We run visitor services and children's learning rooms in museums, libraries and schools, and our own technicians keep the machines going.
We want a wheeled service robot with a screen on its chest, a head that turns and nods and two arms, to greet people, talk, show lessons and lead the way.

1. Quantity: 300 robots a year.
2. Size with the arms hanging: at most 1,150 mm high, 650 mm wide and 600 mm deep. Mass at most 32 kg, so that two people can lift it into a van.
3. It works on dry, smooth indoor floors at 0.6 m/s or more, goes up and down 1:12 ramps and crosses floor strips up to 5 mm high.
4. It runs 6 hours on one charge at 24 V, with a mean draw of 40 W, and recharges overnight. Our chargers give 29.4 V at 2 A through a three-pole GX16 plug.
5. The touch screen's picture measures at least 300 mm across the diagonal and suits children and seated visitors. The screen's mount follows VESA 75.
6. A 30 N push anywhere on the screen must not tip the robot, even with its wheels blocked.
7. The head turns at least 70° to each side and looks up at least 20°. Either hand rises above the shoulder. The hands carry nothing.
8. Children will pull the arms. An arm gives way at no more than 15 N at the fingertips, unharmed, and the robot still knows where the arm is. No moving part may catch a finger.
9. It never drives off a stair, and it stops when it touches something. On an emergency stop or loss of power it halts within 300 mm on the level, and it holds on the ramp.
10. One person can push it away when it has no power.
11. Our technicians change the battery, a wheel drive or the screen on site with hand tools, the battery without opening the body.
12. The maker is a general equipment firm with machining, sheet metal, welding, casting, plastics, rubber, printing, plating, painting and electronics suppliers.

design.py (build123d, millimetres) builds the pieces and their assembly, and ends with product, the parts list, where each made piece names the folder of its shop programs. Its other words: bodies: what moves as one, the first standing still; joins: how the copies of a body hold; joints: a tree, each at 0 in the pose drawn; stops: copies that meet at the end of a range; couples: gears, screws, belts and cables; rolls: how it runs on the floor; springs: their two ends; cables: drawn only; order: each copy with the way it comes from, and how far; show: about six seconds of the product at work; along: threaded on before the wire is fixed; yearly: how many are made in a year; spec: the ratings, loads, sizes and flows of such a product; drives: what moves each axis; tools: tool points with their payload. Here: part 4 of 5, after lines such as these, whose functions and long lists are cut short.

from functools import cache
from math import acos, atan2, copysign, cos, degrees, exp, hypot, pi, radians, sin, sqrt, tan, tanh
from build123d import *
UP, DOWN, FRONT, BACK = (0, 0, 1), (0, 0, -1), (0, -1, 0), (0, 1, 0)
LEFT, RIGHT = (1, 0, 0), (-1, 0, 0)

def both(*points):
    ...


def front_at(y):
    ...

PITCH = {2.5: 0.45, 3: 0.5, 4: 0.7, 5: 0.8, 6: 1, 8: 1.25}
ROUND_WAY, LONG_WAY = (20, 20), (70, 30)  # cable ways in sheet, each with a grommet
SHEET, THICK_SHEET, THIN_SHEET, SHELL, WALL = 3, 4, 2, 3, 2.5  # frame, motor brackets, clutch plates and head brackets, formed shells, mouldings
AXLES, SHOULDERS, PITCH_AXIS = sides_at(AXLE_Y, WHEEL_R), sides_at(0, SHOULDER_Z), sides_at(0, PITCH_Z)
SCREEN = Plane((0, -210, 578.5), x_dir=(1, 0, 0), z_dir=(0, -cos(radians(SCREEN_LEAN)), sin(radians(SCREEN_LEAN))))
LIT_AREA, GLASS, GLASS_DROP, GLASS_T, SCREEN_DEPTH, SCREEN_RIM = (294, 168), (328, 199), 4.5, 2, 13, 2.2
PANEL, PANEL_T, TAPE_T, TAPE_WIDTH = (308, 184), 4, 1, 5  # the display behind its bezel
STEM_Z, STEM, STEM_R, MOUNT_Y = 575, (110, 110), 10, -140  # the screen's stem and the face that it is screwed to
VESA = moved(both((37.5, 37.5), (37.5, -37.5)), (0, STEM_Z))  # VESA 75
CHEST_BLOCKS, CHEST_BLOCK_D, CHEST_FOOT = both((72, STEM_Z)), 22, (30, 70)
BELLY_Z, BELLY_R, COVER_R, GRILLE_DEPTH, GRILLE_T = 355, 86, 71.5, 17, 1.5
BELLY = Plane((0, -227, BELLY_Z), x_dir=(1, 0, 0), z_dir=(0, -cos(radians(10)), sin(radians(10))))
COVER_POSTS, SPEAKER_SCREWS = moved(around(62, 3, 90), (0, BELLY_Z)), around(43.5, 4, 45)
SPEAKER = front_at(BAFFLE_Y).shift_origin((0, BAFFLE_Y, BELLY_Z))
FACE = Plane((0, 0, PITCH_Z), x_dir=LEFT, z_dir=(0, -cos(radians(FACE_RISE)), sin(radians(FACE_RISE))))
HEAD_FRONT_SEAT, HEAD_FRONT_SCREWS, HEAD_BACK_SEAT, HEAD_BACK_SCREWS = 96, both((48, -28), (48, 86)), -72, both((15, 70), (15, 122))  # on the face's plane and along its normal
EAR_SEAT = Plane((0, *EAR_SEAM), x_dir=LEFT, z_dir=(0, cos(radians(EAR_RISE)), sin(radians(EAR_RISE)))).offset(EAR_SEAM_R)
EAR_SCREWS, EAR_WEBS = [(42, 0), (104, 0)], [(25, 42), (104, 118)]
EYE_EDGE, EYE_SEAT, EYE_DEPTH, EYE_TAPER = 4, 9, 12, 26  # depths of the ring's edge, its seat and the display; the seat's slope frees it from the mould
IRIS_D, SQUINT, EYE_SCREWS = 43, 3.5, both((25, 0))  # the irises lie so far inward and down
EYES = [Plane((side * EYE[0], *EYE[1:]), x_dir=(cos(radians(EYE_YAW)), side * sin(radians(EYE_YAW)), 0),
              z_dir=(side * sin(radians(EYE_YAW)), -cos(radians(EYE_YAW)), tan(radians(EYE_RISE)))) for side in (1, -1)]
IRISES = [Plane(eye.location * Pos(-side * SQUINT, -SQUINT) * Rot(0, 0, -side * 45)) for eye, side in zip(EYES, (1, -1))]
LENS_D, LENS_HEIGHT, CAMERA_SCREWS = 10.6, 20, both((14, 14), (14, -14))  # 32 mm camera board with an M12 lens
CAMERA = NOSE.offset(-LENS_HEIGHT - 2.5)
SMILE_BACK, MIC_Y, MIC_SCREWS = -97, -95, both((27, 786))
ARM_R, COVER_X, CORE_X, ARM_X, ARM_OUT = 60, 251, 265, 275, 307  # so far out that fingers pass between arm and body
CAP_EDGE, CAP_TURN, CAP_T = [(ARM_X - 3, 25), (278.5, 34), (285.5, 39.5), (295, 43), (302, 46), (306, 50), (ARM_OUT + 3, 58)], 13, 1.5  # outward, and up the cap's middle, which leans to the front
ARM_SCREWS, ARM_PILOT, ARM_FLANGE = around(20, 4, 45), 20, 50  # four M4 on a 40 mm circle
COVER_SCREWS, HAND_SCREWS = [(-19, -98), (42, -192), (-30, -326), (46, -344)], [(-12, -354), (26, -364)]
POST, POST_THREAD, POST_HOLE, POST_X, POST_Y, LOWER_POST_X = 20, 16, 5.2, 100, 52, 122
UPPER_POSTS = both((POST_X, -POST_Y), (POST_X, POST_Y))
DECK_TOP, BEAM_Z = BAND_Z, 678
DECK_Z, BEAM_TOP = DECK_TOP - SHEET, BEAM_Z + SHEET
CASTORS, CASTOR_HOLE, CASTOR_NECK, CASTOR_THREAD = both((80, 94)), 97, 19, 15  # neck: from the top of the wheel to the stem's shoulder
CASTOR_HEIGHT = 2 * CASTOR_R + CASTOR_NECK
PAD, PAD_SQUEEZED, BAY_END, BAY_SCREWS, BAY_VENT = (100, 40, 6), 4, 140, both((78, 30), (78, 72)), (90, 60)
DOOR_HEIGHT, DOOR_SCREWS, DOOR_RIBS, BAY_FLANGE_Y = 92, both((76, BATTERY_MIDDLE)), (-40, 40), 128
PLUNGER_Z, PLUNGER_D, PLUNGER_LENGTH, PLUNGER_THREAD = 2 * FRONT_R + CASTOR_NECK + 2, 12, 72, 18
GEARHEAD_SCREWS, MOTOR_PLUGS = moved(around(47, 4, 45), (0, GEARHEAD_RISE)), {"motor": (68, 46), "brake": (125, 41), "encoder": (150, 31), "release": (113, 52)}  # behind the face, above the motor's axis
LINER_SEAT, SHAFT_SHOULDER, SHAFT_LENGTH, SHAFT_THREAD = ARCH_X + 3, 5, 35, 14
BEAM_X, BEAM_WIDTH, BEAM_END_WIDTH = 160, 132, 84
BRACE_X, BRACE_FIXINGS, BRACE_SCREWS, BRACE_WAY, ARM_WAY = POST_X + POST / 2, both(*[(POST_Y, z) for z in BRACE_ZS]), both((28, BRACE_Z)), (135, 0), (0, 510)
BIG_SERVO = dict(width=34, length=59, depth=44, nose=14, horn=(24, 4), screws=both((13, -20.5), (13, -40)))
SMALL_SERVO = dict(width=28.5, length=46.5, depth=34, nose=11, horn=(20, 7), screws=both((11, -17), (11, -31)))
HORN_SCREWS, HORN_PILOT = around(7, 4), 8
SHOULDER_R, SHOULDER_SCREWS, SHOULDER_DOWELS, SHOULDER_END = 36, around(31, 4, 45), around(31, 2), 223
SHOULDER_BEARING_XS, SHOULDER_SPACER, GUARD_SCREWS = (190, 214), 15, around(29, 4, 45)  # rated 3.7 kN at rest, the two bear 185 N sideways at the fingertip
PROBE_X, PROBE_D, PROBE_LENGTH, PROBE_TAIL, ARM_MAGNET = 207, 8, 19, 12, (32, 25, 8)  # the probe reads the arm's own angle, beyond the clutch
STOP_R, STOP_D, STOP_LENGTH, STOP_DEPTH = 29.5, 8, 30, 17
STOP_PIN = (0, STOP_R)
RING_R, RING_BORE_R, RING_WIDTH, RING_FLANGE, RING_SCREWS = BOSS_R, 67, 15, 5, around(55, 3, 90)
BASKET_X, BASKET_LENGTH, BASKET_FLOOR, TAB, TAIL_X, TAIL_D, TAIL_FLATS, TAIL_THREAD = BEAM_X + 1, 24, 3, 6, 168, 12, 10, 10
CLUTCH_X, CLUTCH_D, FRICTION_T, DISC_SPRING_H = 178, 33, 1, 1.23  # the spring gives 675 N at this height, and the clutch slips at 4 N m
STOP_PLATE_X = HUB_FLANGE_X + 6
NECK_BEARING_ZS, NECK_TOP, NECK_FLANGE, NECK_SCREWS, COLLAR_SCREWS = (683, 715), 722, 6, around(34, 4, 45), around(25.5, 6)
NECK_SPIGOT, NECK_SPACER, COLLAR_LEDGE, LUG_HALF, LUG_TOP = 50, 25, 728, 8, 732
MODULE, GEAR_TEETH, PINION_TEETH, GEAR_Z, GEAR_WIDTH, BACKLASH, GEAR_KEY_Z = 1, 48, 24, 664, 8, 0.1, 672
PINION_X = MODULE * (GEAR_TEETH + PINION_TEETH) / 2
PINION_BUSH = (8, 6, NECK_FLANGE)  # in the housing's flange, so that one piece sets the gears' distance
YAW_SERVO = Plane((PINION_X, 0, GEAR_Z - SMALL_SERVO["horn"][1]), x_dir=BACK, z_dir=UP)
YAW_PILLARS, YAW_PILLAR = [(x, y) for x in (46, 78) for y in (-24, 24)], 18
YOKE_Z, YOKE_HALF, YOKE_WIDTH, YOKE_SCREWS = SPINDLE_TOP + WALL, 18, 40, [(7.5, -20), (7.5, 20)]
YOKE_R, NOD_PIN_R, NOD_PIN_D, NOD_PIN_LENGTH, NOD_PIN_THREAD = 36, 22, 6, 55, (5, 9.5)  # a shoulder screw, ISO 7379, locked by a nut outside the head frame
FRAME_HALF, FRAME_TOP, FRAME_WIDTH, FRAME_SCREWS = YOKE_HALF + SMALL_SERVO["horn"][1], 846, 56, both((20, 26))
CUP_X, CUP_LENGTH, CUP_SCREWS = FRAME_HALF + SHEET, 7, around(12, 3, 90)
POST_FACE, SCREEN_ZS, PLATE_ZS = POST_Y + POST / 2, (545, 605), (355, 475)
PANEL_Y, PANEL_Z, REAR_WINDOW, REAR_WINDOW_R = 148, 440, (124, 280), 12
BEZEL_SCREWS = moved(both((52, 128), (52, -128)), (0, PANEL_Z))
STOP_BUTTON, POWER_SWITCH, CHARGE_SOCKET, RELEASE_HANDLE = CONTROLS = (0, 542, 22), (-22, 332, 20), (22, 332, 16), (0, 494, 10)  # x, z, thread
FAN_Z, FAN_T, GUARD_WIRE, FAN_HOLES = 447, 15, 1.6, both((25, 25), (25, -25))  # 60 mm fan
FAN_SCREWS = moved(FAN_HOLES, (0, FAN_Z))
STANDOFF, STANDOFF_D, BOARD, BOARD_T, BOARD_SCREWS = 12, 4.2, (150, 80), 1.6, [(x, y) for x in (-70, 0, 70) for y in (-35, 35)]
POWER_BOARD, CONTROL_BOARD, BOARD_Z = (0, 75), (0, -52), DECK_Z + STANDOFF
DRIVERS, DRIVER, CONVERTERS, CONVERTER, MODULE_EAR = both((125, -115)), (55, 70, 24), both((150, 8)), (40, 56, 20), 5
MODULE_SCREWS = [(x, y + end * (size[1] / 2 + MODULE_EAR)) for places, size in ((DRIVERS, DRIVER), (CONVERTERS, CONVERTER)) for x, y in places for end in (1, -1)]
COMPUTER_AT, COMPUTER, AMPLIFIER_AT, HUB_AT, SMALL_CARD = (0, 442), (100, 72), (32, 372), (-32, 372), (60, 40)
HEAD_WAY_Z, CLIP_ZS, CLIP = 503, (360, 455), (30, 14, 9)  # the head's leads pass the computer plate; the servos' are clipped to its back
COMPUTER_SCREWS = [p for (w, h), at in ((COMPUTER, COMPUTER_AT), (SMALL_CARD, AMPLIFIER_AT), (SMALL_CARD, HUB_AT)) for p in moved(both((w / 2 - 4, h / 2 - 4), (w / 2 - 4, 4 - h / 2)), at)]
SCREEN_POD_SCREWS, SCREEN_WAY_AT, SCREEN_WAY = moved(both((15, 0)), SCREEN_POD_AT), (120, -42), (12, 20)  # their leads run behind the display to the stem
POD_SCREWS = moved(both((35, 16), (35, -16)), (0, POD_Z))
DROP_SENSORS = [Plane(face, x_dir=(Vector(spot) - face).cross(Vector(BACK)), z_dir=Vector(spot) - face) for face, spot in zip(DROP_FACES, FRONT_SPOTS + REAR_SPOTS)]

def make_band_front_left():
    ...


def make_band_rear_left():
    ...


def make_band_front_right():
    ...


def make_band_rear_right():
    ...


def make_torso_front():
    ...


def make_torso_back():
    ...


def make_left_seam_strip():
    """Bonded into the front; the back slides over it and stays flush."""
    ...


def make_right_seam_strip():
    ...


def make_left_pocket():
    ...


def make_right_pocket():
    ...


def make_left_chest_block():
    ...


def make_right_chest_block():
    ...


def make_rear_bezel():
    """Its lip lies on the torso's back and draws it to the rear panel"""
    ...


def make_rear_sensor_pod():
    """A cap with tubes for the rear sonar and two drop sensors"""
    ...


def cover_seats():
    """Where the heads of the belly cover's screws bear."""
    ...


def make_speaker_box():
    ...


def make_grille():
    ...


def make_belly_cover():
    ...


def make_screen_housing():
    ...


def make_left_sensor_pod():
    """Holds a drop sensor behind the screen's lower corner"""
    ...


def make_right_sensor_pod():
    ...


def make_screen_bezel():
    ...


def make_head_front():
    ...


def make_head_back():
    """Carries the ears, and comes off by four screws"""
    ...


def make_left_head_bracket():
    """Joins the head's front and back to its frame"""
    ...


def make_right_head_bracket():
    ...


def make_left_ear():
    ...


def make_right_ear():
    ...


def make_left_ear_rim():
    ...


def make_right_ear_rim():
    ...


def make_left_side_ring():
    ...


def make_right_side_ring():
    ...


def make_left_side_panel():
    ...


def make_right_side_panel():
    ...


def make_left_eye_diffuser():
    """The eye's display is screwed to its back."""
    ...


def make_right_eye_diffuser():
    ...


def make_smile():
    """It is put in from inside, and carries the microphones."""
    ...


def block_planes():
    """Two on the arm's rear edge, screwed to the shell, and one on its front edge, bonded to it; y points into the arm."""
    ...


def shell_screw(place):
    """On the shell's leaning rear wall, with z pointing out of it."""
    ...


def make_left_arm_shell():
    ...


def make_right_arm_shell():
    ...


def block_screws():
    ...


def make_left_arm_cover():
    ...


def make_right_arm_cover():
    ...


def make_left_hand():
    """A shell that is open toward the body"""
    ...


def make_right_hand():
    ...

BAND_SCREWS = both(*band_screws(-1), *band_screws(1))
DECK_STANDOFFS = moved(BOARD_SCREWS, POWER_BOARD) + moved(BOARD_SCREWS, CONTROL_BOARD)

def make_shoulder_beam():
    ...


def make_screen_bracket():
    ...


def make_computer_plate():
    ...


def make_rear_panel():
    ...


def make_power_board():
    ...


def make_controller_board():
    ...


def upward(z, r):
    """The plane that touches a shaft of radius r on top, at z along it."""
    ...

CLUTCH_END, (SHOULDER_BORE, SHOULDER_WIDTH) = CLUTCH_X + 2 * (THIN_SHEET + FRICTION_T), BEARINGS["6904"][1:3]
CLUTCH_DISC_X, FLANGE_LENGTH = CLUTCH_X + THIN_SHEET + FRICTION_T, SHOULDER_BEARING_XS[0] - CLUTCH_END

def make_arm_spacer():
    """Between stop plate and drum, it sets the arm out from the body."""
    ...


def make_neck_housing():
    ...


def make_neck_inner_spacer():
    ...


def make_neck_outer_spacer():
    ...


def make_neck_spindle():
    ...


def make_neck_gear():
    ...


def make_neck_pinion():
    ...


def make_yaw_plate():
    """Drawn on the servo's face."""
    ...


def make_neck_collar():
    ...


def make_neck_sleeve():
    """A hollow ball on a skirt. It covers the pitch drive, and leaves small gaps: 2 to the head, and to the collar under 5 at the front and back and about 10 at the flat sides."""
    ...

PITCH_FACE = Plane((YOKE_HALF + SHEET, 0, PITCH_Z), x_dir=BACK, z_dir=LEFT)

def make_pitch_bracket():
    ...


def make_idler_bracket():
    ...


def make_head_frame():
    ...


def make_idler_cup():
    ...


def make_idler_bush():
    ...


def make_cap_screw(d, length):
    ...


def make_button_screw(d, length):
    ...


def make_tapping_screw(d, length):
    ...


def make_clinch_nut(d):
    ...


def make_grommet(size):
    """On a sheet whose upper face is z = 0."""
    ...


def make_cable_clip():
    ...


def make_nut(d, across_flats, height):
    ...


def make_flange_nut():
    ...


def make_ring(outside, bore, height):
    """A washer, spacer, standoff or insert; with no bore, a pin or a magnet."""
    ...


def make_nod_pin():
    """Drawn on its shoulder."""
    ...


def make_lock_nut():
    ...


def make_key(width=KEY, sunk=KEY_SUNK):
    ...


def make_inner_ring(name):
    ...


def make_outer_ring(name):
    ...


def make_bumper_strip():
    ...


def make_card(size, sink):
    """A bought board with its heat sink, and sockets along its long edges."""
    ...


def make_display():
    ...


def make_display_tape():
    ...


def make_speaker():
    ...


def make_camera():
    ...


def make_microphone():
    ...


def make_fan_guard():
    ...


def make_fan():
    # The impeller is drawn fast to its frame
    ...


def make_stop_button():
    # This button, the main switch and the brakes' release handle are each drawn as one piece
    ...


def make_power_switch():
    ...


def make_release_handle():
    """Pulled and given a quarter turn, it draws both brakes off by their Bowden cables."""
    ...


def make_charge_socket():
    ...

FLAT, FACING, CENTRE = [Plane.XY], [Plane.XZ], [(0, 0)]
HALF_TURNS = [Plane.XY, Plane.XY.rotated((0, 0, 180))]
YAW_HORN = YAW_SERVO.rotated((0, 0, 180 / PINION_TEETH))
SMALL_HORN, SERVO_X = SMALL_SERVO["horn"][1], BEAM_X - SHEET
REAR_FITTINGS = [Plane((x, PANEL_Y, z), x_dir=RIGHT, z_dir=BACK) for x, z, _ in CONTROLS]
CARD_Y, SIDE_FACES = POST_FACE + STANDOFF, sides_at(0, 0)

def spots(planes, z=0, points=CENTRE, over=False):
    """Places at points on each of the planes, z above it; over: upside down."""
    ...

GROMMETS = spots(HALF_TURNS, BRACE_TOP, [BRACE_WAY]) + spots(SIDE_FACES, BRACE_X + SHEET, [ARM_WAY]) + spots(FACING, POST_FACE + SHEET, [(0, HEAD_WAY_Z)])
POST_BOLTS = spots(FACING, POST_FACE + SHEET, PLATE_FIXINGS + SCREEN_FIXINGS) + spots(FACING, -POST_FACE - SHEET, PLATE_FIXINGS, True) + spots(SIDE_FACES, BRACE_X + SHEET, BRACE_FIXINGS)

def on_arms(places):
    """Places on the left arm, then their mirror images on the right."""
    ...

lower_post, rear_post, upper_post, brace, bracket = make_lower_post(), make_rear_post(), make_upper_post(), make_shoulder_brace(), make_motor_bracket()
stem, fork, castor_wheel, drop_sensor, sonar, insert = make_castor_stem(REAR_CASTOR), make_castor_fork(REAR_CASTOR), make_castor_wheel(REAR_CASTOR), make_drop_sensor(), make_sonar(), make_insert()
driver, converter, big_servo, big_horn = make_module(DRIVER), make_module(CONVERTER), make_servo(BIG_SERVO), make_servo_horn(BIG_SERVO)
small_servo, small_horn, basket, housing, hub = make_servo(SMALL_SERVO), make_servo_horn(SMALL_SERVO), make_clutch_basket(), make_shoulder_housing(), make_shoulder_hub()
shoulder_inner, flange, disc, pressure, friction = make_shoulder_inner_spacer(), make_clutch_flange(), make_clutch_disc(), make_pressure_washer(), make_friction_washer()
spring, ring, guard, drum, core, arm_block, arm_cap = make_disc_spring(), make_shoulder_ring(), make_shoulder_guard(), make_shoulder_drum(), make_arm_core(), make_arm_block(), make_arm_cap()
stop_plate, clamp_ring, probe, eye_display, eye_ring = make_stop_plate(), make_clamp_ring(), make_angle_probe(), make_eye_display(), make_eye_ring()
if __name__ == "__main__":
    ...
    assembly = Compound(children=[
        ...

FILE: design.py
        *[place * make_cap_screw(5, 16) for place in spots(FLAT, DECK_Z, UPPER_POSTS, True)],  # Post screw
        Pos() * make_band_front_left(),  # Band front left-1
        Pos() * make_band_front_right(),  # Band front right-1
        Pos() * make_band_rear_left(),  # Band rear left-1
        Pos() * make_band_rear_right(),  # Band rear right-1
        *[place * make_cap_screw(3, 6) for place in spots(FLAT, DECK_TOP + 3, BAND_SCREWS)],  # Band screw
        Pos() * make_bumper_strip(),  # Bumper strip-1
        *[place * make_ring(STANDOFF_D, 3, STANDOFF) for place in spots(FLAT, DECK_Z, DECK_STANDOFFS)],  # Deck standoff
        Pos(*POWER_BOARD, BOARD_Z) * make_power_board(),  # Power board-1
        Pos(*CONTROL_BOARD, BOARD_Z) * make_controller_board(),  # Controller board-1
        *[place * make_cap_screw(3, 6) for place in spots(FLAT, BOARD_Z + BOARD_T, DECK_STANDOFFS)],  # Board screw
        *[place * driver for place in spots(FLAT, DECK_TOP, DRIVERS)],  # Wheel driver
        *[place * converter for place in spots(FLAT, DECK_TOP, CONVERTERS)],  # Converter
        *[place * make_cap_screw(3, 5) for place in spots(FLAT, DECK_TOP + 2, MODULE_SCREWS)],  # Module screw

        *[place * make_button_screw(5, 30) for place in POST_BOLTS],  # Slot screw
        *[place * Pos(0, 0, -SHEET - POST) * Rot(180, 0, 0) * make_flange_nut() for place in POST_BOLTS],  # Post nut
        *[place * brace for place in spots(HALF_TURNS)],  # Shoulder brace
        *[place * make_clinch_nut(5) for place in spots(SIDE_FACES, BEAM_X - 2 * SHEET, BRACE_SCREWS, True)],  # Brace nut
        *[place * make_button_screw(5, 8) for place in spots(SIDE_FACES, BEAM_X, BRACE_SCREWS)],  # Brace screw
        *[place * make_grommet(ROUND_WAY) for place in GROMMETS],  # Grommet
        *[place * make_cable_clip() for place in spots(FACING, POST_FACE, [(0, z) for z in CLIP_ZS], True)],  # Cable clip
        Pos() * make_computer_plate(),  # Computer plate-1
        *[place * make_ring(STANDOFF_D, 3, STANDOFF) for place in spots(FACING, POST_FACE, COMPUTER_SCREWS)],  # Computer standoff
        front_at(-CARD_Y).location * Pos(*COMPUTER_AT) * make_card(COMPUTER, 40),  # Computer-1
        front_at(-CARD_Y).location * Pos(*AMPLIFIER_AT) * make_card(SMALL_CARD, 16),  # Amplifier-1
        front_at(-CARD_Y).location * Pos(*HUB_AT) * make_card(SMALL_CARD, 12),  # USB hub-1
        *[place * make_cap_screw(3, 6) for place in spots(FACING, CARD_Y + BOARD_T, COMPUTER_SCREWS)],  # Computer screw
        Pos() * make_screen_bracket(),  # Screen bracket-1
        Pos() * make_rear_panel(),  # Rear panel-1
        *[place * make_clinch_nut(4) for place in spots(FACING, SHEET - PANEL_Y, BEZEL_SCREWS)],  # Panel nut
        REAR_FITTINGS[0].location * make_stop_button(),  # Stop button-1
        REAR_FITTINGS[1].location * make_power_switch(),  # Power switch-1
        REAR_FITTINGS[2].location * make_charge_socket(),  # Charge socket-1
        REAR_FITTINGS[3].location * make_release_handle(),  # Release handle-1
        REAR_FITTINGS[0].offset(-SHEET - 3).location * make_nut(STOP_BUTTON[2], 26, 3),  # Stop button nut-1
        REAR_FITTINGS[1].offset(-SHEET - 3).location * make_nut(POWER_SWITCH[2], 24, 3),  # Power switch nut-1
        REAR_FITTINGS[2].offset(-SHEET - 3).location * make_nut(CHARGE_SOCKET[2], 19, 3),  # Charge socket nut-1
        REAR_FITTINGS[3].offset(-SHEET - 3).location * make_nut(RELEASE_HANDLE[2], 14, 3),  # Release handle nut-1
        front_at(PANEL_Y - SHEET).location * Pos(0, FAN_Z) * make_fan(),  # Fan-1
        front_at(PANEL_Y - SHEET - FAN_T).location * Pos(0, FAN_Z) * make_fan_guard(),  # Fan guard-1
        *[place * make_button_screw(4, 25) for place in spots(FACING, -PANEL_Y, FAN_SCREWS, True)],  # Fan screw
        *[place * make_nut(4, 7, 5) for place in spots(FACING, SHEET + FAN_T + GUARD_WIRE - PANEL_Y, FAN_SCREWS)],  # Fan nut
        Pos() * make_rear_sensor_pod(),  # Rear sensor pod-1
        *[place * make_tapping_screw(2.9, 9.5) for place in spots(FACING, SHEET - PANEL_Y, POD_SCREWS)],  # Pod screw
        *[place * drop_sensor for place in spots(DROP_SENSORS)],  # Drop sensor

        Pos() * make_shoulder_beam(),  # Shoulder beam-1
        *[place * make_cap_screw(5, 16) for place in spots(FLAT, BEAM_TOP, UPPER_POSTS)],  # Beam screw
        *[place * big_servo for place in spots(SHOULDERS, SERVO_X)],  # Shoulder servo
        *[place * big_horn for place in spots(SHOULDERS, SERVO_X)],  # Shoulder servo horn
        *[place * make_cap_screw(2.5, 6) for place in spots(SHOULDERS, BEAM_X, BIG_SERVO["screws"])],  # Shoulder servo screw
        *[place * basket for place in spots(SHOULDERS)],  # Clutch basket
        *[place * make_cap_screw(2.5, 6) for place in spots(SHOULDERS, BASKET_X + BASKET_FLOOR, HORN_SCREWS)],  # Basket screw
        *[place * housing for place in spots(SHOULDERS)],  # Shoulder housing
        *[place * make_ring(3, 0, 16) for place in spots(SHOULDERS, BEAM_X - 10, SHOULDER_DOWELS)],  # Shoulder dowel
        *[place * make_cap_screw(4, 12) for place in spots(SHOULDERS, SERVO_X, SHOULDER_SCREWS, True)],  # Shoulder housing screw
        *[place * Pos(0, 0, x) * make_outer_ring("6904") for place in spots(SHOULDERS) for x in SHOULDER_BEARING_XS],  # Shoulder bearing outer ring
        *[place * Pos(0, 0, x) * make_inner_ring("6904") for place in spots(SHOULDERS) for x in SHOULDER_BEARING_XS],  # Shoulder bearing inner ring
        *[place * shoulder_inner for place in spots(SHOULDERS, SHOULDER_BEARING_XS[1] - SHOULDER_SPACER)],  # Shoulder inner spacer
        *[place * make_ring(*ARM_MAGNET) for place in spots(SHOULDERS, PROBE_X - ARM_MAGNET[2] / 2)],  # Arm magnet
        *[place * front_at(-SHOULDER_R).location * Pos(0, PROBE_X) * probe for place in spots(SHOULDERS)],  # Angle probe
        *[place * make_ring(STOP_D, 0, STOP_LENGTH) for place in spots(SHOULDERS, SHOULDER_END - STOP_DEPTH + 0.5, [STOP_PIN])],  # Stop pin
        *[place * ring for place in spots(SHOULDERS)],  # Shoulder ring
        *[place * guard for place in spots(SHOULDERS, SHOULDER_END)],  # Shoulder guard

        *[place * make_button_screw(3, 8) for place in spots(SHOULDERS, SHOULDER_END + SHEET, RING_SCREWS)],  # Ring screw
        *[place * make_button_screw(3, 10) for place in spots(SHOULDERS, SHOULDER_END + SHEET, GUARD_SCREWS)],  # Guard screw
        *[place * hub for place in spots(SHOULDERS)],  # Shoulder hub
        *[place * flange for place in spots(SHOULDERS)],  # Clutch flange
        *[place * pressure for place in spots(SHOULDERS, CLUTCH_X)],  # Pressure washer
        *[place * Pos(0, 0, x) * friction for place in spots(SHOULDERS) for x in (CLUTCH_END - FRICTION_T, CLUTCH_X + THIN_SHEET)],  # Friction washer
        *[place * disc for place in spots(SHOULDERS, CLUTCH_DISC_X)],  # Clutch disc
        *[place * spring for place in spots(SHOULDERS, CLUTCH_X - DISC_SPRING_H)],  # Disc spring
        *[place * make_nut(TAIL_D, 18, 6) for place in spots(SHOULDERS, CLUTCH_X - DISC_SPRING_H - 6)],  # Clutch nut
        *[place * Rot(0, 0, turn) * stop_plate for place, turn in zip(spots(SHOULDERS, STOP_PLATE_X), (0, -90))],  # Stop plate
        *[place * make_arm_spacer() for place in spots(SHOULDERS, STOP_PLATE_X + SHEET)],  # Arm spacer
        *[place * drum for place in spots(SHOULDERS)],  # Shoulder drum

        SHOULDERS[0].offset(CORE_X).location * core,  # Arm core-1
        SHOULDERS[1].offset(ARM_X).location * Rot(0, 180, 0) * core,  # Arm core-2
        *[place * clamp_ring for place in spots(SHOULDERS, ARM_X)],  # Clamp ring
        *[place * make_cap_screw(4, 50) for place in spots(SHOULDERS, ARM_X + SHEET, ARM_SCREWS)],  # Arm screw
        *[place * arm_block for place in on_arms(spots(block_planes()))],  # Arm block
        *[place * make_tapping_screw(2.9, 19) for place in on_arms(spots(FLAT, CORE_X, block_screws(), True))],  # Block screw
        SHOULDERS[0].location * make_left_hand(),  # Left hand-1
        SHOULDERS[1].location * make_right_hand(),  # Right hand-1
        *[place * make_tapping_screw(2.9, 19) for place in on_arms(spots(FLAT, ARM_X, HAND_SCREWS))],  # Hand screw
        SHOULDERS[0].location * make_left_arm_cover(),  # Left arm cover-1
        SHOULDERS[1].location * make_right_arm_cover(),  # Right arm cover-1
        *[place * make_tapping_screw(2.9, 19) for place in on_arms(spots(FLAT, ARM_X, COVER_SCREWS))],  # Arm cover screw
        SHOULDERS[0].location * make_left_arm_shell(),  # Left arm shell-1
        SHOULDERS[1].location * make_right_arm_shell(),  # Right arm shell-1
        *[place * make_tapping_screw(2.9, 9.5) for place in on_arms(spots(map(shell_screw, block_planes()[:2])))],  # Arm shell screw
        *[place * Rot(0, 0, way * CAP_TURN) * arm_cap for place, way in zip(spots(SHOULDERS), (1, -1))],  # Arm cap

        Pos() * make_neck_housing(),  # Neck housing-1
        Pos(PINION_X, 0, BEAM_TOP) * make_ring(*PINION_BUSH),  # Pinion bush-1
        *[place * make_cap_screw(4, 8) for place in spots(FLAT, BEAM_Z, NECK_SCREWS, True)],  # Neck screw
        *[Pos(0, 0, z) * make_outer_ring("6806") for z in NECK_BEARING_ZS],  # Neck bearing outer ring
        *[Pos(0, 0, z) * make_inner_ring("6806") for z in NECK_BEARING_ZS],  # Neck bearing inner ring
        Pos(0, 0, NECK_BEARING_ZS[1] - NECK_SPACER) * make_neck_inner_spacer(),  # Neck inner spacer-1
        Pos(0, 0, NECK_BEARING_ZS[1] - NECK_SPACER) * make_neck_outer_spacer(),  # Neck outer spacer-1
        Pos() * make_neck_collar(),  # Neck collar-1
        *[place * make_button_screw(3, 10) for place in spots(FLAT, NECK_TOP + 3, COLLAR_SCREWS)],  # Collar screw
        Pos() * make_neck_spindle(),  # Neck spindle-1
        upward(GEAR_KEY_Z, 15).location * make_key(),  # Neck key-1
        Pos() * make_neck_gear(),  # Neck gear-1
        Pos(0, 0, GEAR_Z - 7) * make_lock_nut(),  # Lock nut-1
        *[place * make_nut(3, 5.5, YAW_PILLAR) for place in spots(FLAT, BEAM_Z - YAW_PILLAR, YAW_PILLARS)],  # Yaw pillar
        *[place * make_cap_screw(3, 8) for place in spots(FLAT, BEAM_TOP, YAW_PILLARS) + spots(FLAT, BEAM_Z - YAW_PILLAR - SHEET, YAW_PILLARS, True)],  # Pillar screw
        YAW_SERVO.location * make_yaw_plate(),  # Yaw plate-1
        *[place * small_servo for place in spots([YAW_SERVO, PITCH_FACE.offset(-SHEET)])],  # Neck servo
        *[place * small_horn for place in spots([YAW_HORN, PITCH_FACE.offset(-SHEET)])],  # Neck servo horn
        *[place * make_cap_screw(2.5, 6) for place in spots([YAW_SERVO.offset(SHEET), PITCH_FACE], 0, SMALL_SERVO["screws"])],  # Neck servo screw
        YAW_HORN.offset(SMALL_HORN).location * make_neck_pinion(),  # Neck pinion-1
        *[place * make_cap_screw(2.5, 12) for place in spots([YAW_HORN], SMALL_HORN + GEAR_WIDTH, HORN_SCREWS)],  # Pinion screw
        Pos() * make_neck_sleeve(),  # Neck sleeve-1
        Pos() * make_pitch_bracket(),  # Pitch bracket-1
        Rot(0, 0, 180) * make_idler_bracket(),  # Idler bracket-1
        *[place * make_cap_screw(4, 10) for place in spots(HALF_TURNS, YOKE_Z + SHEET, YOKE_SCREWS)],  # Yoke screw
        Pos() * make_head_frame(),  # Head frame-1
        PITCH_AXIS[0].location * Pos(0, NOD_PIN_R, -FRAME_HALF) * make_nod_pin(),  # Nod pin-1
        PITCH_AXIS[1].location * Pos(0, NOD_PIN_R, CUP_X) * make_nut(NOD_PIN_THREAD[0], 8, 4.7),  # Nod pin nut-1
        *[place * make_cap_screw(2.5, 8) for place in spots(PITCH_AXIS[:1], CUP_X, HORN_SCREWS)],  # Pitch horn screw
        PITCH_AXIS[1].offset(YOKE_HALF + SHEET).location * make_idler_bush(),  # Idler bush-1
        PITCH_AXIS[1].offset(CUP_X).location * make_outer_ring("688"),  # Idler bearing outer ring-1
        PITCH_AXIS[1].offset(CUP_X).location * make_inner_ring("688"),  # Idler bearing inner ring-1
        PITCH_AXIS[1].offset(CUP_X).location * make_idler_cup(),  # Idler cup-1
        *[place * make_button_screw(3, 10) for place in spots(PITCH_AXIS[1:], CUP_X + CUP_LENGTH, CUP_SCREWS)],  # Cup screw
        PITCH_AXIS[1].offset(CUP_X + 5).location * make_ring(9, 3.2, 0.8),  # Idler washer-1
        PITCH_AXIS[1].offset(CUP_X + 5.8).location * make_button_screw(3, 16),  # Idler screw-1

        Pos() * make_torso_front(),  # Torso front-1
        Pos() * make_left_seam_strip(),  # Left seam strip-1
        Pos() * make_right_seam_strip(),  # Right seam strip-1
        Pos() * make_left_pocket(),  # Left pocket-1
        Pos() * make_right_pocket(),  # Right pocket-1
        Pos() * make_left_chest_block(),  # Left chest block-1
        Pos() * make_right_chest_block(),  # Right chest block-1
        *[place * insert for place in spots(FACING, -MOUNT_Y, CHEST_BLOCKS + VESA, True) + spots(FACING, -BAY_END, DOOR_SCREWS, True) + spots([FACE], HEAD_FRONT_SEAT, HEAD_FRONT_SCREWS, True)],  # Insert
        *[place * make_cap_screw(4, 10) for place in spots(FACING, -MOUNT_Y - SHEET, CHEST_BLOCKS + VESA, True)],  # Chest screw
        Pos() * make_speaker_box(),  # Speaker box-1
        SPEAKER.location * make_speaker(),  # Speaker-1
        *[place * make_tapping_screw(2.9, 9.5) for place in spots([SPEAKER], 2, SPEAKER_SCREWS)],  # Speaker screw
        BELLY.offset(-GRILLE_DEPTH - GRILLE_T).location * make_grille(),  # Grille-1
        Pos() * make_belly_cover(),  # Belly cover-1
        *[place * make_tapping_screw(2.9, 13) for place in spots(cover_seats())],  # Belly cover screw
        Pos() * make_screen_housing(),  # Screen housing-1
        Pos() * make_left_sensor_pod(),  # Left sensor pod-1
        Pos() * make_right_sensor_pod(),  # Right sensor pod-1
        *[place * make_tapping_screw(2.9, 9.5) for place in spots([SCREEN], WALL - SCREEN_DEPTH, both(*SCREEN_POD_SCREWS))],  # Sensor pod screw
        SCREEN.offset(-GLASS_T - PANEL_T - TAPE_T).location * make_display_tape(),  # Display tape-1
        SCREEN.location * make_display(),  # Display-1
        SCREEN.offset(-GLASS_T).location * make_screen_bezel(),  # Screen bezel-1
        Pos() * make_torso_back(),  # Torso back-1
        Pos() * make_rear_bezel(),  # Rear bezel-1
        *[place * make_button_screw(4, 8) for place in spots(FACING, -PANEL_Y - 3, BEZEL_SCREWS, True)],  # Rear bezel screw

        Pos() * make_left_head_bracket(),  # Left head bracket-1
        Pos() * make_right_head_bracket(),  # Right head bracket-1
        *[place * make_clinch_nut(4) for place in spots([FACE], HEAD_BACK_SEAT + THIN_SHEET, HEAD_BACK_SCREWS)],  # Head nut
        *[place * make_cap_screw(3, 6) for place in spots(PITCH_AXIS, CUP_X + THIN_SHEET, FRAME_SCREWS)],  # Head bracket screw
        Pos() * make_head_front(),  # Head front-1
        *[place * make_cap_screw(4, 10) for place in spots([FACE], HEAD_FRONT_SEAT - THIN_SHEET, HEAD_FRONT_SCREWS, True)],  # Head front screw
        *[place * eye_ring for place in spots(EYES)],  # Eye ring
        EYES[0].location * make_left_eye_diffuser(),  # Left eye diffuser-1
        EYES[1].location * make_right_eye_diffuser(),  # Right eye diffuser-1
        *[place * eye_display for place in spots(IRISES, -EYE_DEPTH)],  # Eye display
        *[place * make_tapping_screw(2.2, 6.5) for place in spots(IRISES, -EYE_DEPTH, EYE_SCREWS, True)],  # Eye screw
        CAMERA.location * make_camera(),  # Camera-1
        *[place * make_tapping_screw(2.2, 6.5) for place in spots([CAMERA], -BOARD_T, CAMERA_SCREWS, True)],  # Camera screw
        Pos() * make_smile(),  # Smile-1
        front_at(MIC_Y).location * Pos(0, MIC_SCREWS[0][1]) * make_microphone(),  # Microphone-1
        *[place * make_tapping_screw(2.2, 6.5) for place in spots(FACING, -MIC_Y - BOARD_T, MIC_SCREWS, True)],  # Microphone screw
        Pos() * make_left_side_ring(),  # Left side ring-1
        Pos() * make_right_side_ring(),  # Right side ring-1
        Pos() * make_left_side_panel(),  # Left side panel-1
        Pos() * make_right_side_panel(),  # Right side panel-1
        Pos() * make_head_back(),  # Head back-1
        Pos() * make_left_ear(),  # Left ear-1
        Pos() * make_right_ear(),  # Right ear-1
        Pos() * make_left_ear_rim(),  # Left ear rim-1
        Pos() * make_right_ear_rim(),  # Right ear rim-1
        *[place * make_tapping_screw(2.9, 9.5) for place in spots([EAR_SEAT], -WALL, both(*EAR_SCREWS), True)],  # Ear screw
        *[place * make_button_screw(4, 8) for place in spots([FACE], HEAD_BACK_SEAT - WALL, HEAD_BACK_SCREWS, True)],  # Head back screw
    ])


# ---------------------------------------------------------------- product

def copies(name, count=1, first=1):
    return [f"{name}-{k}" for k in range(first, first + count)]


def of_side(k, each):
    """The left (0) or the right (1) side's copies."""
    return [copy for name, count in each.items() for copy in copies(name, count, 1 + k * count)]


def put(names, way=UP, travel=400):
    return {"put": [names] if isinstance(names, str) else names, "from": [round(v, 4) for v in way], "travel": travel}


def led(names, *moves):
    return {"put": [names] if isinstance(names, str) else names, "path": [list(move) for move in moves]}


def group(name, *steps):
    return {"group": name, "steps": list(steps)}


def joined(names, to, how):
    return [[name, to, how] for name in names]


def thread(d, start, end, male=False, pitch=None):
    return {"male": male, "d": d, "pitch": pitch or PITCH[d], "from": list(start), "to": list(end)}


def threads(d, points, z, depth):
    return [thread(d, (x, y, z), (x, y, z - depth)) for x, y in points]


def unit(name, grams, finish, material="ABS", **more):
    return {"bought": name, "grams": grams, "finish": finish, "material": material, **more}


WHITE, GREY, BLACK, ORANGE, BLUE, DARK_BLUE = "#f1ece8", "#b4b1ae", "#101012", "#f59312", "#2c2c7c", "#0c0c22"


def pairs(*names):
    return [f"{side} {name}" for name in names for side in ("Left", "Right")]


MADE = [
    ("ABS", f"{WHITE} paint", ["Base shell", "Torso front", "Torso back", *pairs("arm shell")]),
    # The mouldings are coloured in the melt
    ("ABS", f"{WHITE} plastic", ["Head front", "Head back", "Belly cover", "Wheel cap", "Rear bezel", "Battery door", "Battery bay", "Screen housing", "Speaker box", *pairs("side panel", "arm cover")]),
    ("ABS", f"{GREY} plastic", ["Eye ring", "Arm cap", *pairs("arch liner", "side ring")]),
    ("ABS", f"{BLACK} plastic", ["Band front left", "Band front right", "Band rear left", "Band rear right", "Shoulder drum", *pairs("hand")]),
    ("ABS", f"{ORANGE} plastic", ["Neck collar", "Neck sleeve", *pairs("pocket")]),
    ("ABS", f"{BLUE} plastic", pairs("ear")),
    ("PA12", f"{DARK_BLUE} paint", pairs("ear rim")),
    ("PA12", f"{WHITE} paint", ["Sonar mount", "Rear sensor pod"]),
    ("PA12", f"{BLACK} paint", ["Smile"]),
    ("PA12", "white plastic", ["Arm block", *pairs("eye diffuser", "chest block", "seam strip", "sensor pod")]),
    ("acetal (POM)", "black plastic", ["Arm core", "Arm spacer", "Shoulder guard"]),
    ("acetal (POM)", "white plastic", ["Castor guide"]),
    ("spring steel", "steel", ["Castor spring"]),
    ("acrylic", "black plastic", ["Screen bezel"]),
    ("rubber", "black rubber", ["Tyre"]),
    ("phenolic laminate", "brown plastic", ["Friction washer"]),
    ("mild steel S235", "zinc steel", ["Base plate", "Castor bridge", "Castor saddle", "Motor bracket", "Stop plate"]),
    ("stainless steel 304", "stainless steel", ["Clutch disc", "Pressure washer"]),
    ("steel C45", "blackened steel", ["Clutch flange", "Neck pinion"]),
    ("aluminium 5052-H32", "aluminium", ["Deck", "Shoulder beam", "Shoulder brace", "Screen bracket", "Computer plate", "Clamp ring", "Yaw plate", "Pitch bracket", "Idler bracket", "Head frame",
                                        *pairs("head bracket")]),
    ("aluminium 5052-H32", "#6c6967 paint", ["Grille", "Rear panel"]),
    ("aluminium 6063-T6", "aluminium", ["Lower post", "Rear post", "Upper post"]),
    ("aluminium 6061-T6", "aluminium", ["Wheel hub", "Wheel inner spacer", "Shoulder housing", "Shoulder inner spacer", "Clutch basket", "Neck housing", "Neck inner spacer", "Neck outer spacer",
                                       "Idler cup", "Idler bush"]),
    ("aluminium 6061-T6", "chrome", ["Shoulder ring"]),
    ("aluminium 7075-T6", "aluminium", ["Shoulder hub", "Neck spindle", "Neck gear", "Castor plunger"]),
    ("FR4", "green plastic", ["Power board", "Controller board"]),
]
# Screws and nuts in the wheel drives, shoulders and neck are set with a locking compound, for which there is no join
STANDARD = {
    "ISO4762 M2.5x6": ["Shoulder servo screw", "Basket screw", "Neck servo screw"], "ISO4762 M2.5x8": ["Pitch horn screw"], "ISO4762 M2.5x12": ["Pinion screw"],
    "ISO4762 M3x5": ["Module screw"], "ISO4762 M3x6": ["Bay screw", "Band screw", "Board screw", "Computer screw", "Head bracket screw"], "ISO4762 M3x8": ["Pillar screw"],
    "ISO4762 M4x8": ["Neck screw"], "ISO4762 M4x10": ["Door screw", "Yoke screw", "Chest screw", "Head front screw"], "ISO4762 M4x12": ["Shoulder housing screw"], "ISO4762 M4x50": ["Arm screw"],
    "ISO4762 M5x12": ["Gearhead screw", "Wheel screw"], "ISO4762 M5x16": ["Deck screw", "Post screw", "Beam screw"], "ISO4762 M6x10": ["Bridge screw"],
    "ISO7380 M3x8": ["Ring screw"], "ISO7380 M3x10": ["Guard screw", "Collar screw", "Cup screw"], "ISO7380 M3x16": ["Idler screw"], "ISO7380 M4x8": ["Rear bezel screw", "Liner screw", "Head back screw"],
    "ISO7380 M4x12": ["Floor screw"], "ISO7380 M4x25": ["Fan screw"], "ISO7380 M5x8": ["Brace screw", "Saddle screw"], "ISO7380 M5x16": ["Plate screw"], "ISO7380 M5x30": ["Slot screw"], "ISO7380 M6x12": ["Bracket screw"],
    "TAPPING 2.2x6.5": ["Eye screw", "Camera screw", "Microphone screw"], "TAPPING 2.9x9.5": ["Arm shell screw", "Speaker screw", "Pod screw", "Sensor pod screw", "Ear screw", "Guide screw"],
    "TAPPING 2.9x13": ["Belly cover screw"], "TAPPING 2.9x19": ["Hand screw", "Arm cover screw", "Block screw"],
    "ISO4032 M5": ["Nod pin nut"], "ISO10511 M4": ["Fan nut"], "ISO7040 M8": ["Castor nut"], "ISO7089 M8": ["Plunger washer"], "ISO4035 M12x1": ["Clutch nut"], "ISO2338 3x16": ["Shoulder dowel"],
    "CLINCH M4": ["Panel nut", "Head nut"], "CLINCH M5": ["Brace nut", "Saddle nut"], "CLINCH M6": ["Bridge nut", "Bracket nut"],
    "STANDOFF M3x12": ["Deck standoff", "Computer standoff"], "STANDOFF M4x11": ["Floor spacer"],
    "BEARING 688": ["Idler bearing outer ring", "Idler bearing inner ring"],
}
GEARMOTOR = "brushless gear motor 24 V 60 W, 30:1, keyed 15 mm shaft for 400 N radial, with spring-applied brake 24 V 7 W 0.06 N m, hand release with cut-out switch, and open-collector encoder"
CASTOR, SMALL_CASTOR = "swivel castor 50 mm, M8 stem", "swivel castor 40 mm for 30 kg, M8 stem"
BIG_UNIT, SMALL_UNIT = "bus servo 12 V, 3.5 N m rated, 10.6 stalled, RS-485, with encoder", "bus servo 12 V, 1.5 N m rated, 4.1 stalled, RS-485, with encoder"
STEEL = dict(finish="zinc steel", material="steel")
UNITS = {
    "Gearmotor": unit(GEARMOTOR, 2150, "dark grey paint", "aluminium", threads=threads(5, GEARHEAD_SCREWS, 0, 12)),
    "Gearmotor shaft": unit(GEARMOTOR, 95, "steel", "steel", threads=threads(5, CENTRE, SHAFT_LENGTH, SHAFT_THREAD)),
    "Shoulder servo": unit(BIG_UNIT, 150, "black plastic", threads=threads(2.5, BIG_SERVO["screws"], 0, 5)),
    "Shoulder servo horn": unit(BIG_UNIT, 12, "steel", "steel", threads=threads(2.5, HORN_SCREWS, BIG_SERVO["horn"][1], 3.8)),
    "Neck servo": unit(SMALL_UNIT, 74, "black plastic", threads=threads(2.5, SMALL_SERVO["screws"], 0, 5)),
    "Neck servo horn": unit(SMALL_UNIT, 8, "aluminium", "aluminium", threads=threads(2.5, HORN_SCREWS, SMALL_HORN, 6.8)),
    "Castor stem": unit(CASTOR, 55, **STEEL, threads=[thread(8, (0, 0, CASTOR_HEIGHT + CASTOR_THREAD), (0, 0, CASTOR_HEIGHT), True, 1.25)]),
    "Castor fork": unit(CASTOR, 70, **STEEL),
    "Castor wheel": unit(CASTOR, 45, "grey rubber", "polyurethane"),
    "Front castor stem": unit(SMALL_CASTOR, 42, **STEEL, threads=[thread(8, (0, 0, PLUNGER_Z - 2 + CASTOR_THREAD), (0, 0, PLUNGER_Z - 2), True, 1.25)]),
    "Front castor fork": unit(SMALL_CASTOR, 48, **STEEL),
    "Front castor wheel": unit(SMALL_CASTOR, 24, "grey rubber", "polyurethane"),
    "Spring washer": unit("large washer ISO 7093 M8, 8.4 x 24 x 2", 6, **STEEL),
    "Battery": unit("lithium-ion battery pack 24 V 12 Ah, with protection board, thermistor and pull loop", 1900, "#2858a8 plastic"),
    "Battery pad": unit("self-adhesive foam pad 100 x 40 x 6", 3, "black foam", "foam"),
    "Battery lining": unit("self-adhesive foam strip 80 x 15 x 3, with a slip film", 1, "black foam", "foam"),
    "Wheel driver": unit("brushless motor driver 24 V (18 to 36) 8 A, with set ramps and brake input", 130, "black paint", "aluminium"),
    "Converter": unit("DC-DC converter 24 V to 12 V 8 A, short-circuit proof", 85, "aluminium", "aluminium"),
    "Computer": unit("single-board computer 12 V 12 W, with HDMI output, heat sink and wireless", 110, "#1f5f38 plastic", "FR4"),
    "Amplifier": unit("USB audio amplifier 5 V 3 W", 18, "#1f5f38 plastic", "FR4"),
    "USB hub": unit("powered USB hub board, 7 ports, 12 V in, 5 V 4 A out", 25, "#1f5f38 plastic", "FR4"),
    "Display": unit("touch display 13.3 inch, HDMI input, USB touch, 12 V 7 W", 480, "#58bdf0 plastic", "glass"),
    "Display tape": unit("double-sided foam tape 5 x 1", 2, "black foam", "foam"),
    "Speaker": unit("loudspeaker 3.5 inch 4 ohm 10 W", 210, "black paint", "steel"),
    "Eye display": unit("round USB display 1.7 inch 5 V 0.5 W, with rim light", 20, "#14b4ee plastic", "glass"),
    "Camera": unit("USB camera module 32 mm 5 V 1 W, M12 lens", 12, "black plastic", "FR4"),
    "Microphone": unit("USB microphone array 5 V 0.3 W", 5, "#1f5f38 plastic", "FR4"),
    "Sonar": unit("ultrasonic distance sensor 20 mm 5 V, range 2 m", 9, "black plastic"),
    "Drop sensor": unit("time-of-flight distance sensor 12 mm 5 V, range 1.2 m, 100 Hz, pulse-width output", 6, "black plastic"),
    "Bumper strip": unit("self-adhesive pressure-sensitive bumper strip 20 x 6, 1.4 m, with 8k2 end resistor", 110, "#101012 plastic", "rubber"),
    "Angle probe": unit("off-axis Hall angle sensor M8, 5 V, absolute, analogue output", 12, "nickel", "brass", threads=[thread(PROBE_D, (0, 0, 0), (0, 0, -PROBE_LENGTH), True)]),
    "Arm magnet": unit("bonded ring magnet 32 x 25 x 8, magnetised across", 15, "black paint", "steel"),
    "Fan": unit("fan 60 x 15, 12 V 1.2 W", 40, "black plastic"),
    "Fan guard": unit("wire finger guard for a 60 mm fan", 9, "chrome", "steel"),
    "Stop button": unit("emergency stop button 22 mm, 1 NC, 24 V 3 A", 45, "red plastic", threads=[thread(22, (0, 0, 0), (0, 0, -10), True, 1)]),
    "Power switch": unit("round rocker switch 20 mm, 24 V 20 A", 10, "black plastic", threads=[thread(20, (0, 0, 0), (0, 0, -9.5), True, 1)]),
    "Charge socket": unit("GX16 socket, 3 poles, 5 A", 14, "nickel", "zinc", threads=[thread(16, (0, 0, 0), (0, 0, -9.5), True, 1)]),
    "Release handle": unit("twist-lock pull handle M10, for two Bowden cables", 55, "yellow plastic", "steel", threads=[thread(10, (0, 0, 0), (0, 0, -11), True, 1)]),
    **{f"{name} nut": unit(f"panel nut M{d}x1", 3, "nickel", "brass", threads=[thread(d, (0, 0, 3), (0, 0, 0), pitch=1)])
       for name, (_, _, d) in zip(("Stop button", "Power switch", "Charge socket", "Release handle"), CONTROLS)},
    "Shoulder bearing outer ring": unit("ball bearing 6904-2RS, 20 x 37 x 9", 25, "steel", "steel"),
    "Shoulder bearing inner ring": unit("ball bearing 6904-2RS, 20 x 37 x 9", 12, "steel", "steel"),
    "Neck bearing outer ring": unit("ball bearing 6806-2RS, 30 x 42 x 7", 16, "steel", "steel"),
    "Neck bearing inner ring": unit("ball bearing 6806-2RS, 30 x 42 x 7", 10, "steel", "steel"),
    "Lock nut": unit("lock nut KM6, M30x1.5", 45, **STEEL, threads=[thread(30, (0, 0, 7), (0, 0, 0), pitch=1.5)]),
    "Post nut": unit("serrated flange nut DIN 6923 M5", 2, **STEEL, threads=threads(5, CENTRE, 5, 5)),
    "Insert": unit("heat-set insert M4 x 8, for a 5.6 mm hole", 1, "brass", "brass", threads=threads(4, CENTRE, 0, 8)),
    "Pinion bush": unit("sintered bronze bush 6 x 8 x 6", 1, "bronze", "sintered bronze"),
    "Nod pin": unit("shoulder screw ISO 7379, 6 x 55, M5", 16, "blackened steel", "steel", threads=[thread(NOD_PIN_THREAD[0], (0, 0, 0), (0, 0, -NOD_PIN_THREAD[1]), True)]),
    "Yaw pillar": unit("hexagon pillar M3 x 18", 3, "brass", "brass", threads=threads(3, CENTRE, YAW_PILLAR, YAW_PILLAR)),
    "Wheel washer": unit("large washer 5.3 x 20 x 1.5", 3, **STEEL),
    "Idler washer": unit("large washer ISO 7093 M3, 3.2 x 9 x 0.8", 0.4, **STEEL),
    "Stop pin": unit("hardened dowel pin ISO 8734 8 x 30", 12, "steel", "steel"),
    "Grommet": unit("rubber grommet for a 20 mm hole in 3 mm sheet", 1, "black rubber", "rubber"),
    "Deck grommet": unit("oblong rubber grommet for a 70 x 30 hole in 3 mm sheet", 4, "black rubber", "rubber"),
    "Cable clip": unit("self-adhesive flat cable clamp, 25 mm", 2, "black plastic", "PA6"),
    "Disc spring": unit("disc spring DIN 2093 B 25, free height 1.6", 3, "blackened steel", "spring steel"),
    "Wheel key": unit("parallel key DIN 6885 A 5 x 5 x 10", 2, "steel", "steel"),
    "Neck key": unit("parallel key DIN 6885 A 4 x 4 x 10", 1, "steel", "steel"),
}
SIDES = ("left", LEFT, RIGHT), ("right", RIGHT, LEFT)  # name, outward, inward


def wheel_drive(k):
    side, out, inward = SIDES[k]
    one = lambda name: f"{name}-{k + 1}"
    return [group(f"{side} drive", put(one("Motor bracket")), put(of_side(k, {"Bracket nut": 4})), put([one("Gearmotor"), one("Gearmotor shaft")], inward), put(of_side(k, {"Gearhead screw": 4}), out),
                  put(one("Wheel inner spacer"), out), put(one("Wheel key"))),
            put(f"@{side} drive", out), put(of_side(k, {"Bracket screw": 4}), DOWN), put(f"{side.title()} arch liner-1", out), put(of_side(k, {"Liner screw": 2}), out),
            group(f"{side} wheel", put(one("Wheel hub")), put(one("Tyre"), out)), put(f"@{side} wheel", out), put(one("Wheel washer"), out), put(one("Wheel screw"), out), put(one("Wheel cap"), out)]


def brace_fitting(k):
    side, out, inward = SIDES[k]
    return [group(f"{side} brace", put(f"Shoulder brace-{k + 1}"), led(of_side(k, {"Brace nut": 2}), (10 * inward[0], 0, 0), (0, 0, -100)), put(f"Grommet-{k + 1}"), put(f"Grommet-{k + 3}", inward)),
            put(f"@{side} brace", out), put(copies("Slot screw", 4, 13 + 4 * k), out), put(copies("Post nut", 4, 13 + 4 * k), inward, 40)]


def shoulder_unit(k):
    side, out, inward = SIDES[k]
    one, two = lambda name: f"{name}-{k + 1}", lambda name, n: f"{name}-{2 * k + n}"
    bearing = lambda n: [two(f"Shoulder bearing {ring} ring", n) for ring in ("outer", "inner")]
    clutch = [one("Clutch flange"), two("Friction washer", 1), one("Clutch disc"), two("Friction washer", 2), one("Pressure washer"), one("Disc spring"), one("Clutch nut")]
    return [group(f"{side} ring", put(one("Shoulder ring")), put(one("Shoulder guard"), out), put(of_side(k, {"Ring screw": 3}), out)),
            group(f"{side} magnet", put(one("Shoulder inner spacer")), put(one("Arm magnet"), out)),
            group(f"{side} shoulder", put(one("Shoulder housing")), put(of_side(k, {"Shoulder dowel": 2}), inward), put(one("Stop pin"), out), put(bearing(2), out), put(one("Angle probe"), DOWN),
                  put(f"@{side} ring", out), put(of_side(k, {"Guard screw": 4}), out), put(one("Shoulder hub"), out), put(f"@{side} magnet", inward), put(bearing(1), inward), *[put(piece, inward) for piece in clutch])]


def shoulder_fitting(k):
    side, out, inward = SIDES[k]
    return [led(of_side(k, {"Shoulder servo": 1, "Shoulder servo horn": 1}), (20 * inward[0], 0, 0), (0, 0, -150)), put(of_side(k, {"Shoulder servo screw": 4}), out), put(f"Clutch basket-{k + 1}", out),
            put(of_side(k, {"Basket screw": 4}), out), put(f"@{side} shoulder", out), put(of_side(k, {"Shoulder housing screw": 4}), inward, 60)]


def arm(k):
    side, out, inward = SIDES[k]
    screw_ways = [Plane(place).z_dir for place in on_arms(spots(map(shell_screw, block_planes()[:2])))]
    return [group(f"{side} arm", put(f"Arm core-{k + 1}"), put(copies("Arm block", 2, 3 * k + 1), out), put(copies("Block screw", 4, 6 * k + 1), inward), put(f"{side.title()} hand-1", inward),
                  put(of_side(k, {"Hand screw": 2}), out), put(f"{side.title()} arm cover-1", inward), put(of_side(k, {"Arm cover screw": 4}), out)),
            group(f"{side} arm shell", put(f"{side.title()} arm shell-1"), led(f"Arm block-{3 * k + 3}", (0, 10, 0), (100 * inward[0], 0, 0)), put(f"Arm cap-{k + 1}", (out[0], 0, 1))),
            put(f"Stop plate-{k + 1}", out), put(f"Arm spacer-{k + 1}", out), put(f"Shoulder drum-{k + 1}", out), put(f"@{side} arm", out), put(f"Clamp ring-{k + 1}", out), put(of_side(k, {"Arm screw": 4}), out), put(f"@{side} arm shell", out),
            *[put(f"Arm shell screw-{n + 1}", screw_ways[n]) for n in (2 * k, 2 * k + 1)], put(copies("Block screw", 2, 6 * k + 5), inward, 60)]


def head_side(k):
    """The units of one side of the head."""
    (side, out, inward), way = SIDES[k], EYES[k].z_dir
    own = side.title()
    return [group(f"{side} eye", put(f"Eye ring-{k + 1}"), put(f"{own} eye diffuser-1", -way), put(f"Eye display-{k + 1}", -way), put(of_side(k, {"Eye screw": 2}), -way)),
            group(f"{side} cheek", put(f"{own} side ring-1"), put(f"{own} side panel-1", out)), group(f"{side} ear", put(f"{own} ear-1"), put(f"{own} ear rim-1", out)),
            group(f"{side} head bracket", put(f"{own} head bracket-1"), put(of_side(k, {"Head nut": 2}), FACE.z_dir, 40)),
            put(f"@{side} head bracket", out), put(of_side(k, {"Head bracket screw": 2}), out)]


def drop_sensors(first):
    return [put(f"Drop sensor-{n}", DROP_SENSORS[n - 1].z_dir) for n in (first, first + 1)]


def neck_bearing(n):
    return [f"Neck bearing {ring} ring-{n}" for ring in ("outer", "inner")]


ORDER = [
    put("Base shell-1"), led("Sonar mount-1", (0, 60, 0), (0, 0, 200)), put(copies("Sonar", 2), FRONT),
    group("front castor", put(["Front castor stem-1", "Front castor fork-1", "Front castor wheel-1"]), put("Spring washer-1"), put("Castor plunger-1"), put("Castor spring-1"), put("Castor guide-1"),
          put("Plunger washer-1"), put("Castor nut-3"), put("Castor saddle-1"), put(copies("Guide screw", 4))),

    group("chassis", put("Base plate-1"), put(copies("Floor spacer", 4)), put(copies("Bridge nut", 4) + copies("Saddle nut", 4), DOWN), put(copies("Lower post", 4)), put(copies("Plate screw", 4), DOWN),
          put("@front castor"), put(copies("Saddle screw", 4))),
    put("@chassis"), put(copies("Floor screw", 4), DOWN), *wheel_drive(0), *wheel_drive(1),
    group("bay", put("Battery bay-1"), put(copies("Insert", 2, 7), BACK), put("Battery pad-1", BACK), put(copies("Battery lining", 4), BACK)),
    group("bridge", put("Castor bridge-1"), *[put(of_side(k, {"Castor stem": 1, "Castor fork": 1, "Castor wheel": 1}), DOWN) for k in (0, 1)], put(copies("Castor nut", 2)),
          put(copies("Rear post", 2)), put(copies("Plate screw", 2, 5), DOWN), put("@bay"), put(copies("Bay screw", 4))),
    put("@bridge"), put(copies("Bridge screw", 4)),
    group("deck", put("Deck-1"), put(copies("Deck standoff", 12), DOWN), put(copies("Deck grommet", 4)), put(copies("Upper post", 4)), put(copies("Post screw", 4), DOWN)), put("@deck"), put(copies("Deck screw", 6)),
    *[put(f"Band {end} {side}-1", UP, 500) for end in ("front", "rear") for side in ("left", "right")], put(copies("Band screw", 8), UP, 500), {"put": ["Bumper strip-1"], "in_place": "wound"},
    put(["Power board-1", "Controller board-1", *copies("Wheel driver", 2), *copies("Converter", 2)], UP, 500), put(copies("Board screw", 12) + copies("Module screw", 8), UP, 500),
    *brace_fitting(0), *brace_fitting(1),
    group("computer", put("Computer plate-1"), put(copies("Computer standoff", 12), BACK), put(["Computer-1", "Amplifier-1", "USB hub-1"], FRONT), put(copies("Computer screw", 12), FRONT),
          put(["Grommet-5", *copies("Cable clip", 2)], BACK)),
    group("screen bracket", put("Screen bracket-1"), put("Deck grommet-5", FRONT)), put("@computer", FRONT), put("@screen bracket", FRONT), put(copies("Slot screw", 8), FRONT), put(copies("Post nut", 8), BACK, 40),
    group("pod", put("Rear sensor pod-1"), put("Sonar-3", BACK), *drop_sensors(3)),
    group("rear panel", put("Rear panel-1"), put(copies("Panel nut", 4), FRONT), put("Deck grommet-6", FRONT), put("@pod", BACK), put(copies("Pod screw", 4), FRONT),
          put(["Stop button-1", "Power switch-1", "Charge socket-1", "Release handle-1"], BACK), put(["Stop button nut-1", "Power switch nut-1", "Charge socket nut-1", "Release handle nut-1"], FRONT),
          put("Fan-1", FRONT), put("Fan guard-1", FRONT), put(copies("Fan screw", 4), BACK), put(copies("Fan nut", 4), FRONT)),
    *shoulder_unit(0), *shoulder_unit(1),
    group("yaw drive", put("Yaw plate-1"), put(["Neck servo-1", "Neck servo horn-1"], DOWN), put(copies("Neck servo screw", 4)), put("Neck pinion-1"), put(copies("Pinion screw", 4))),
    group("pitch drive", put("Pitch bracket-1"), put(["Neck servo-2", "Neck servo horn-2"], RIGHT), put(copies("Neck servo screw", 4, 5), LEFT)),
    group("neck housing", put("Neck housing-1"), put("Pinion bush-1")),
    group("shoulders", put("Shoulder beam-1"), *shoulder_fitting(0), *shoulder_fitting(1), put(copies("Yaw pillar", 4), DOWN), put(copies("Pillar screw", 4)),
          put("@neck housing"), put(copies("Neck screw", 4), DOWN), put(neck_bearing(1)), put(["Neck inner spacer-1", "Neck outer spacer-1"]), put(neck_bearing(2)), put("Neck collar-1"), put(copies("Collar screw", 6)),
          put("Neck spindle-1"), put("Neck key-1", BACK), put("Neck gear-1", DOWN), put("Lock nut-1", DOWN), put("@yaw drive", DOWN), put(copies("Pillar screw", 4, 5), DOWN),
          put("Neck sleeve-1"), put("Idler bracket-1"), put("@pitch drive"), put(copies("Yoke screw", 4)), put("Head frame-1"),
          put(copies("Pitch horn screw", 4), LEFT), put("Nod pin-1", LEFT), put("Nod pin nut-1", RIGHT), put("Idler bush-1", RIGHT),
          put(["Idler bearing outer ring-1", "Idler bearing inner ring-1"], RIGHT), put("Idler cup-1", RIGHT), put(copies("Cup screw", 3), RIGHT), put("Idler washer-1", RIGHT), put("Idler screw-1", RIGHT)),
    put("@shoulders"), put(copies("Beam screw", 4)), put(copies("Brace screw", 2), LEFT), put(copies("Brace screw", 2, 3), RIGHT), *arm(0), *arm(1),
    group("belly", put("Speaker box-1"), put("Speaker-1", FRONT), put(copies("Speaker screw", 4), FRONT), put("Grille-1", FRONT), put("Belly cover-1", FRONT), put(copies("Belly cover screw", 3), BACK)),
    group("chest", put("Torso front-1"), put(["Left pocket-1", "Right pocket-1"], FRONT), put(["Left chest block-1", "Right chest block-1"], BACK), put(copies("Insert", 2), BACK),
          put("Left seam strip-1", RIGHT, 100), put("Right seam strip-1", LEFT, 100), put("@belly", BACK)),
    put("@chest", FRONT), put(copies("Chest screw", 2), BACK),
    group("screen", put("Screen housing-1"), put(copies("Insert", 4, 3), BACK), put(["Left sensor pod-1", "Right sensor pod-1"], -SCREEN.z_dir), put(copies("Sensor pod screw", 4), SCREEN.z_dir),
          *drop_sensors(1), *[put(piece, SCREEN.z_dir) for piece in ("Display tape-1", "Display-1", "Screen bezel-1")]),
    put("@screen", FRONT), put(copies("Chest screw", 4, 3), BACK), put("@rear panel", BACK), put(copies("Slot screw", 4, 9), BACK),
    *[led(copies("Post nut", 2, first), (0, -15, 0), (0, 0, -20), (45 * way, 0, 0), (0, 400, 0)) for first, way in ((9, 1), (11, -1))],
    group("back", put("Torso back-1"), put("Rear bezel-1", BACK)), put("@back", BACK), put(copies("Rear bezel screw", 4), BACK), *head_side(0), *head_side(1),
    group("face", put("Head front-1"), put(copies("Insert", 4, 9), -FACE.z_dir), put("Smile-1", -FACE.z_dir), put("Microphone-1", BACK), put(copies("Microphone screw", 2), BACK),
          put("Camera-1", -FACE.z_dir), put(copies("Camera screw", 4), -FACE.z_dir), put("@left eye", EYES[0].z_dir), put("@right eye", EYES[1].z_dir), put("@left cheek", RIGHT, 60), put("@right cheek", LEFT, 60)),
    put("@face", FACE.z_dir), put(copies("Head front screw", 4), -FACE.z_dir, 100),
    group("nape", put("Head back-1"), put("@left ear", EAR_SEAT.z_dir), put("@right ear", EAR_SEAT.z_dir), put(copies("Ear screw", 4), -EAR_SEAT.z_dir, 100)),
    led("@nape", [round(v, 2) for v in FACE.z_dir * -15], (0, 400, 0)), put(copies("Head back screw", 4), -FACE.z_dir, 100),
    put("Battery-1", BACK), put("Battery door-1", BACK), put(copies("Door screw", 2), BACK),
]

WHEEL_SET = {"Tyre": 1, "Wheel hub": 1, "Wheel cap": 1, "Wheel key": 1, "Wheel washer": 1, "Wheel screw": 1, "Gearmotor shaft": 1, "Wheel inner spacer": 1}
ARM_SET = {"Shoulder hub": 1, "Shoulder servo horn": 1, "Clutch basket": 1, "Basket screw": 4, "Clutch disc": 1, "Friction washer": 2, "Pressure washer": 1, "Clutch flange": 1, "Disc spring": 1, "Clutch nut": 1,
           "Shoulder inner spacer": 1, "Arm magnet": 1, "Shoulder bearing inner ring": 2, "Stop plate": 1, "Arm spacer": 1, "Shoulder drum": 1, "Arm core": 1, "Clamp ring": 1, "Arm screw": 4, "Arm block": 3, "Block screw": 6, "Hand screw": 2,
           "Arm cover screw": 4, "Arm shell screw": 2, "Arm cap": 1}
NECK_SET = {"Neck spindle": 1, "Neck bearing inner ring": 2, "Neck inner spacer": 1, "Neck key": 1, "Neck gear": 1, "Lock nut": 1, "Neck sleeve": 1, "Pitch bracket": 1, "Idler bracket": 1, "Yoke screw": 4,
            "Idler bush": 1, "Idler bearing inner ring": 1, "Idler washer": 1, "Idler screw": 1}
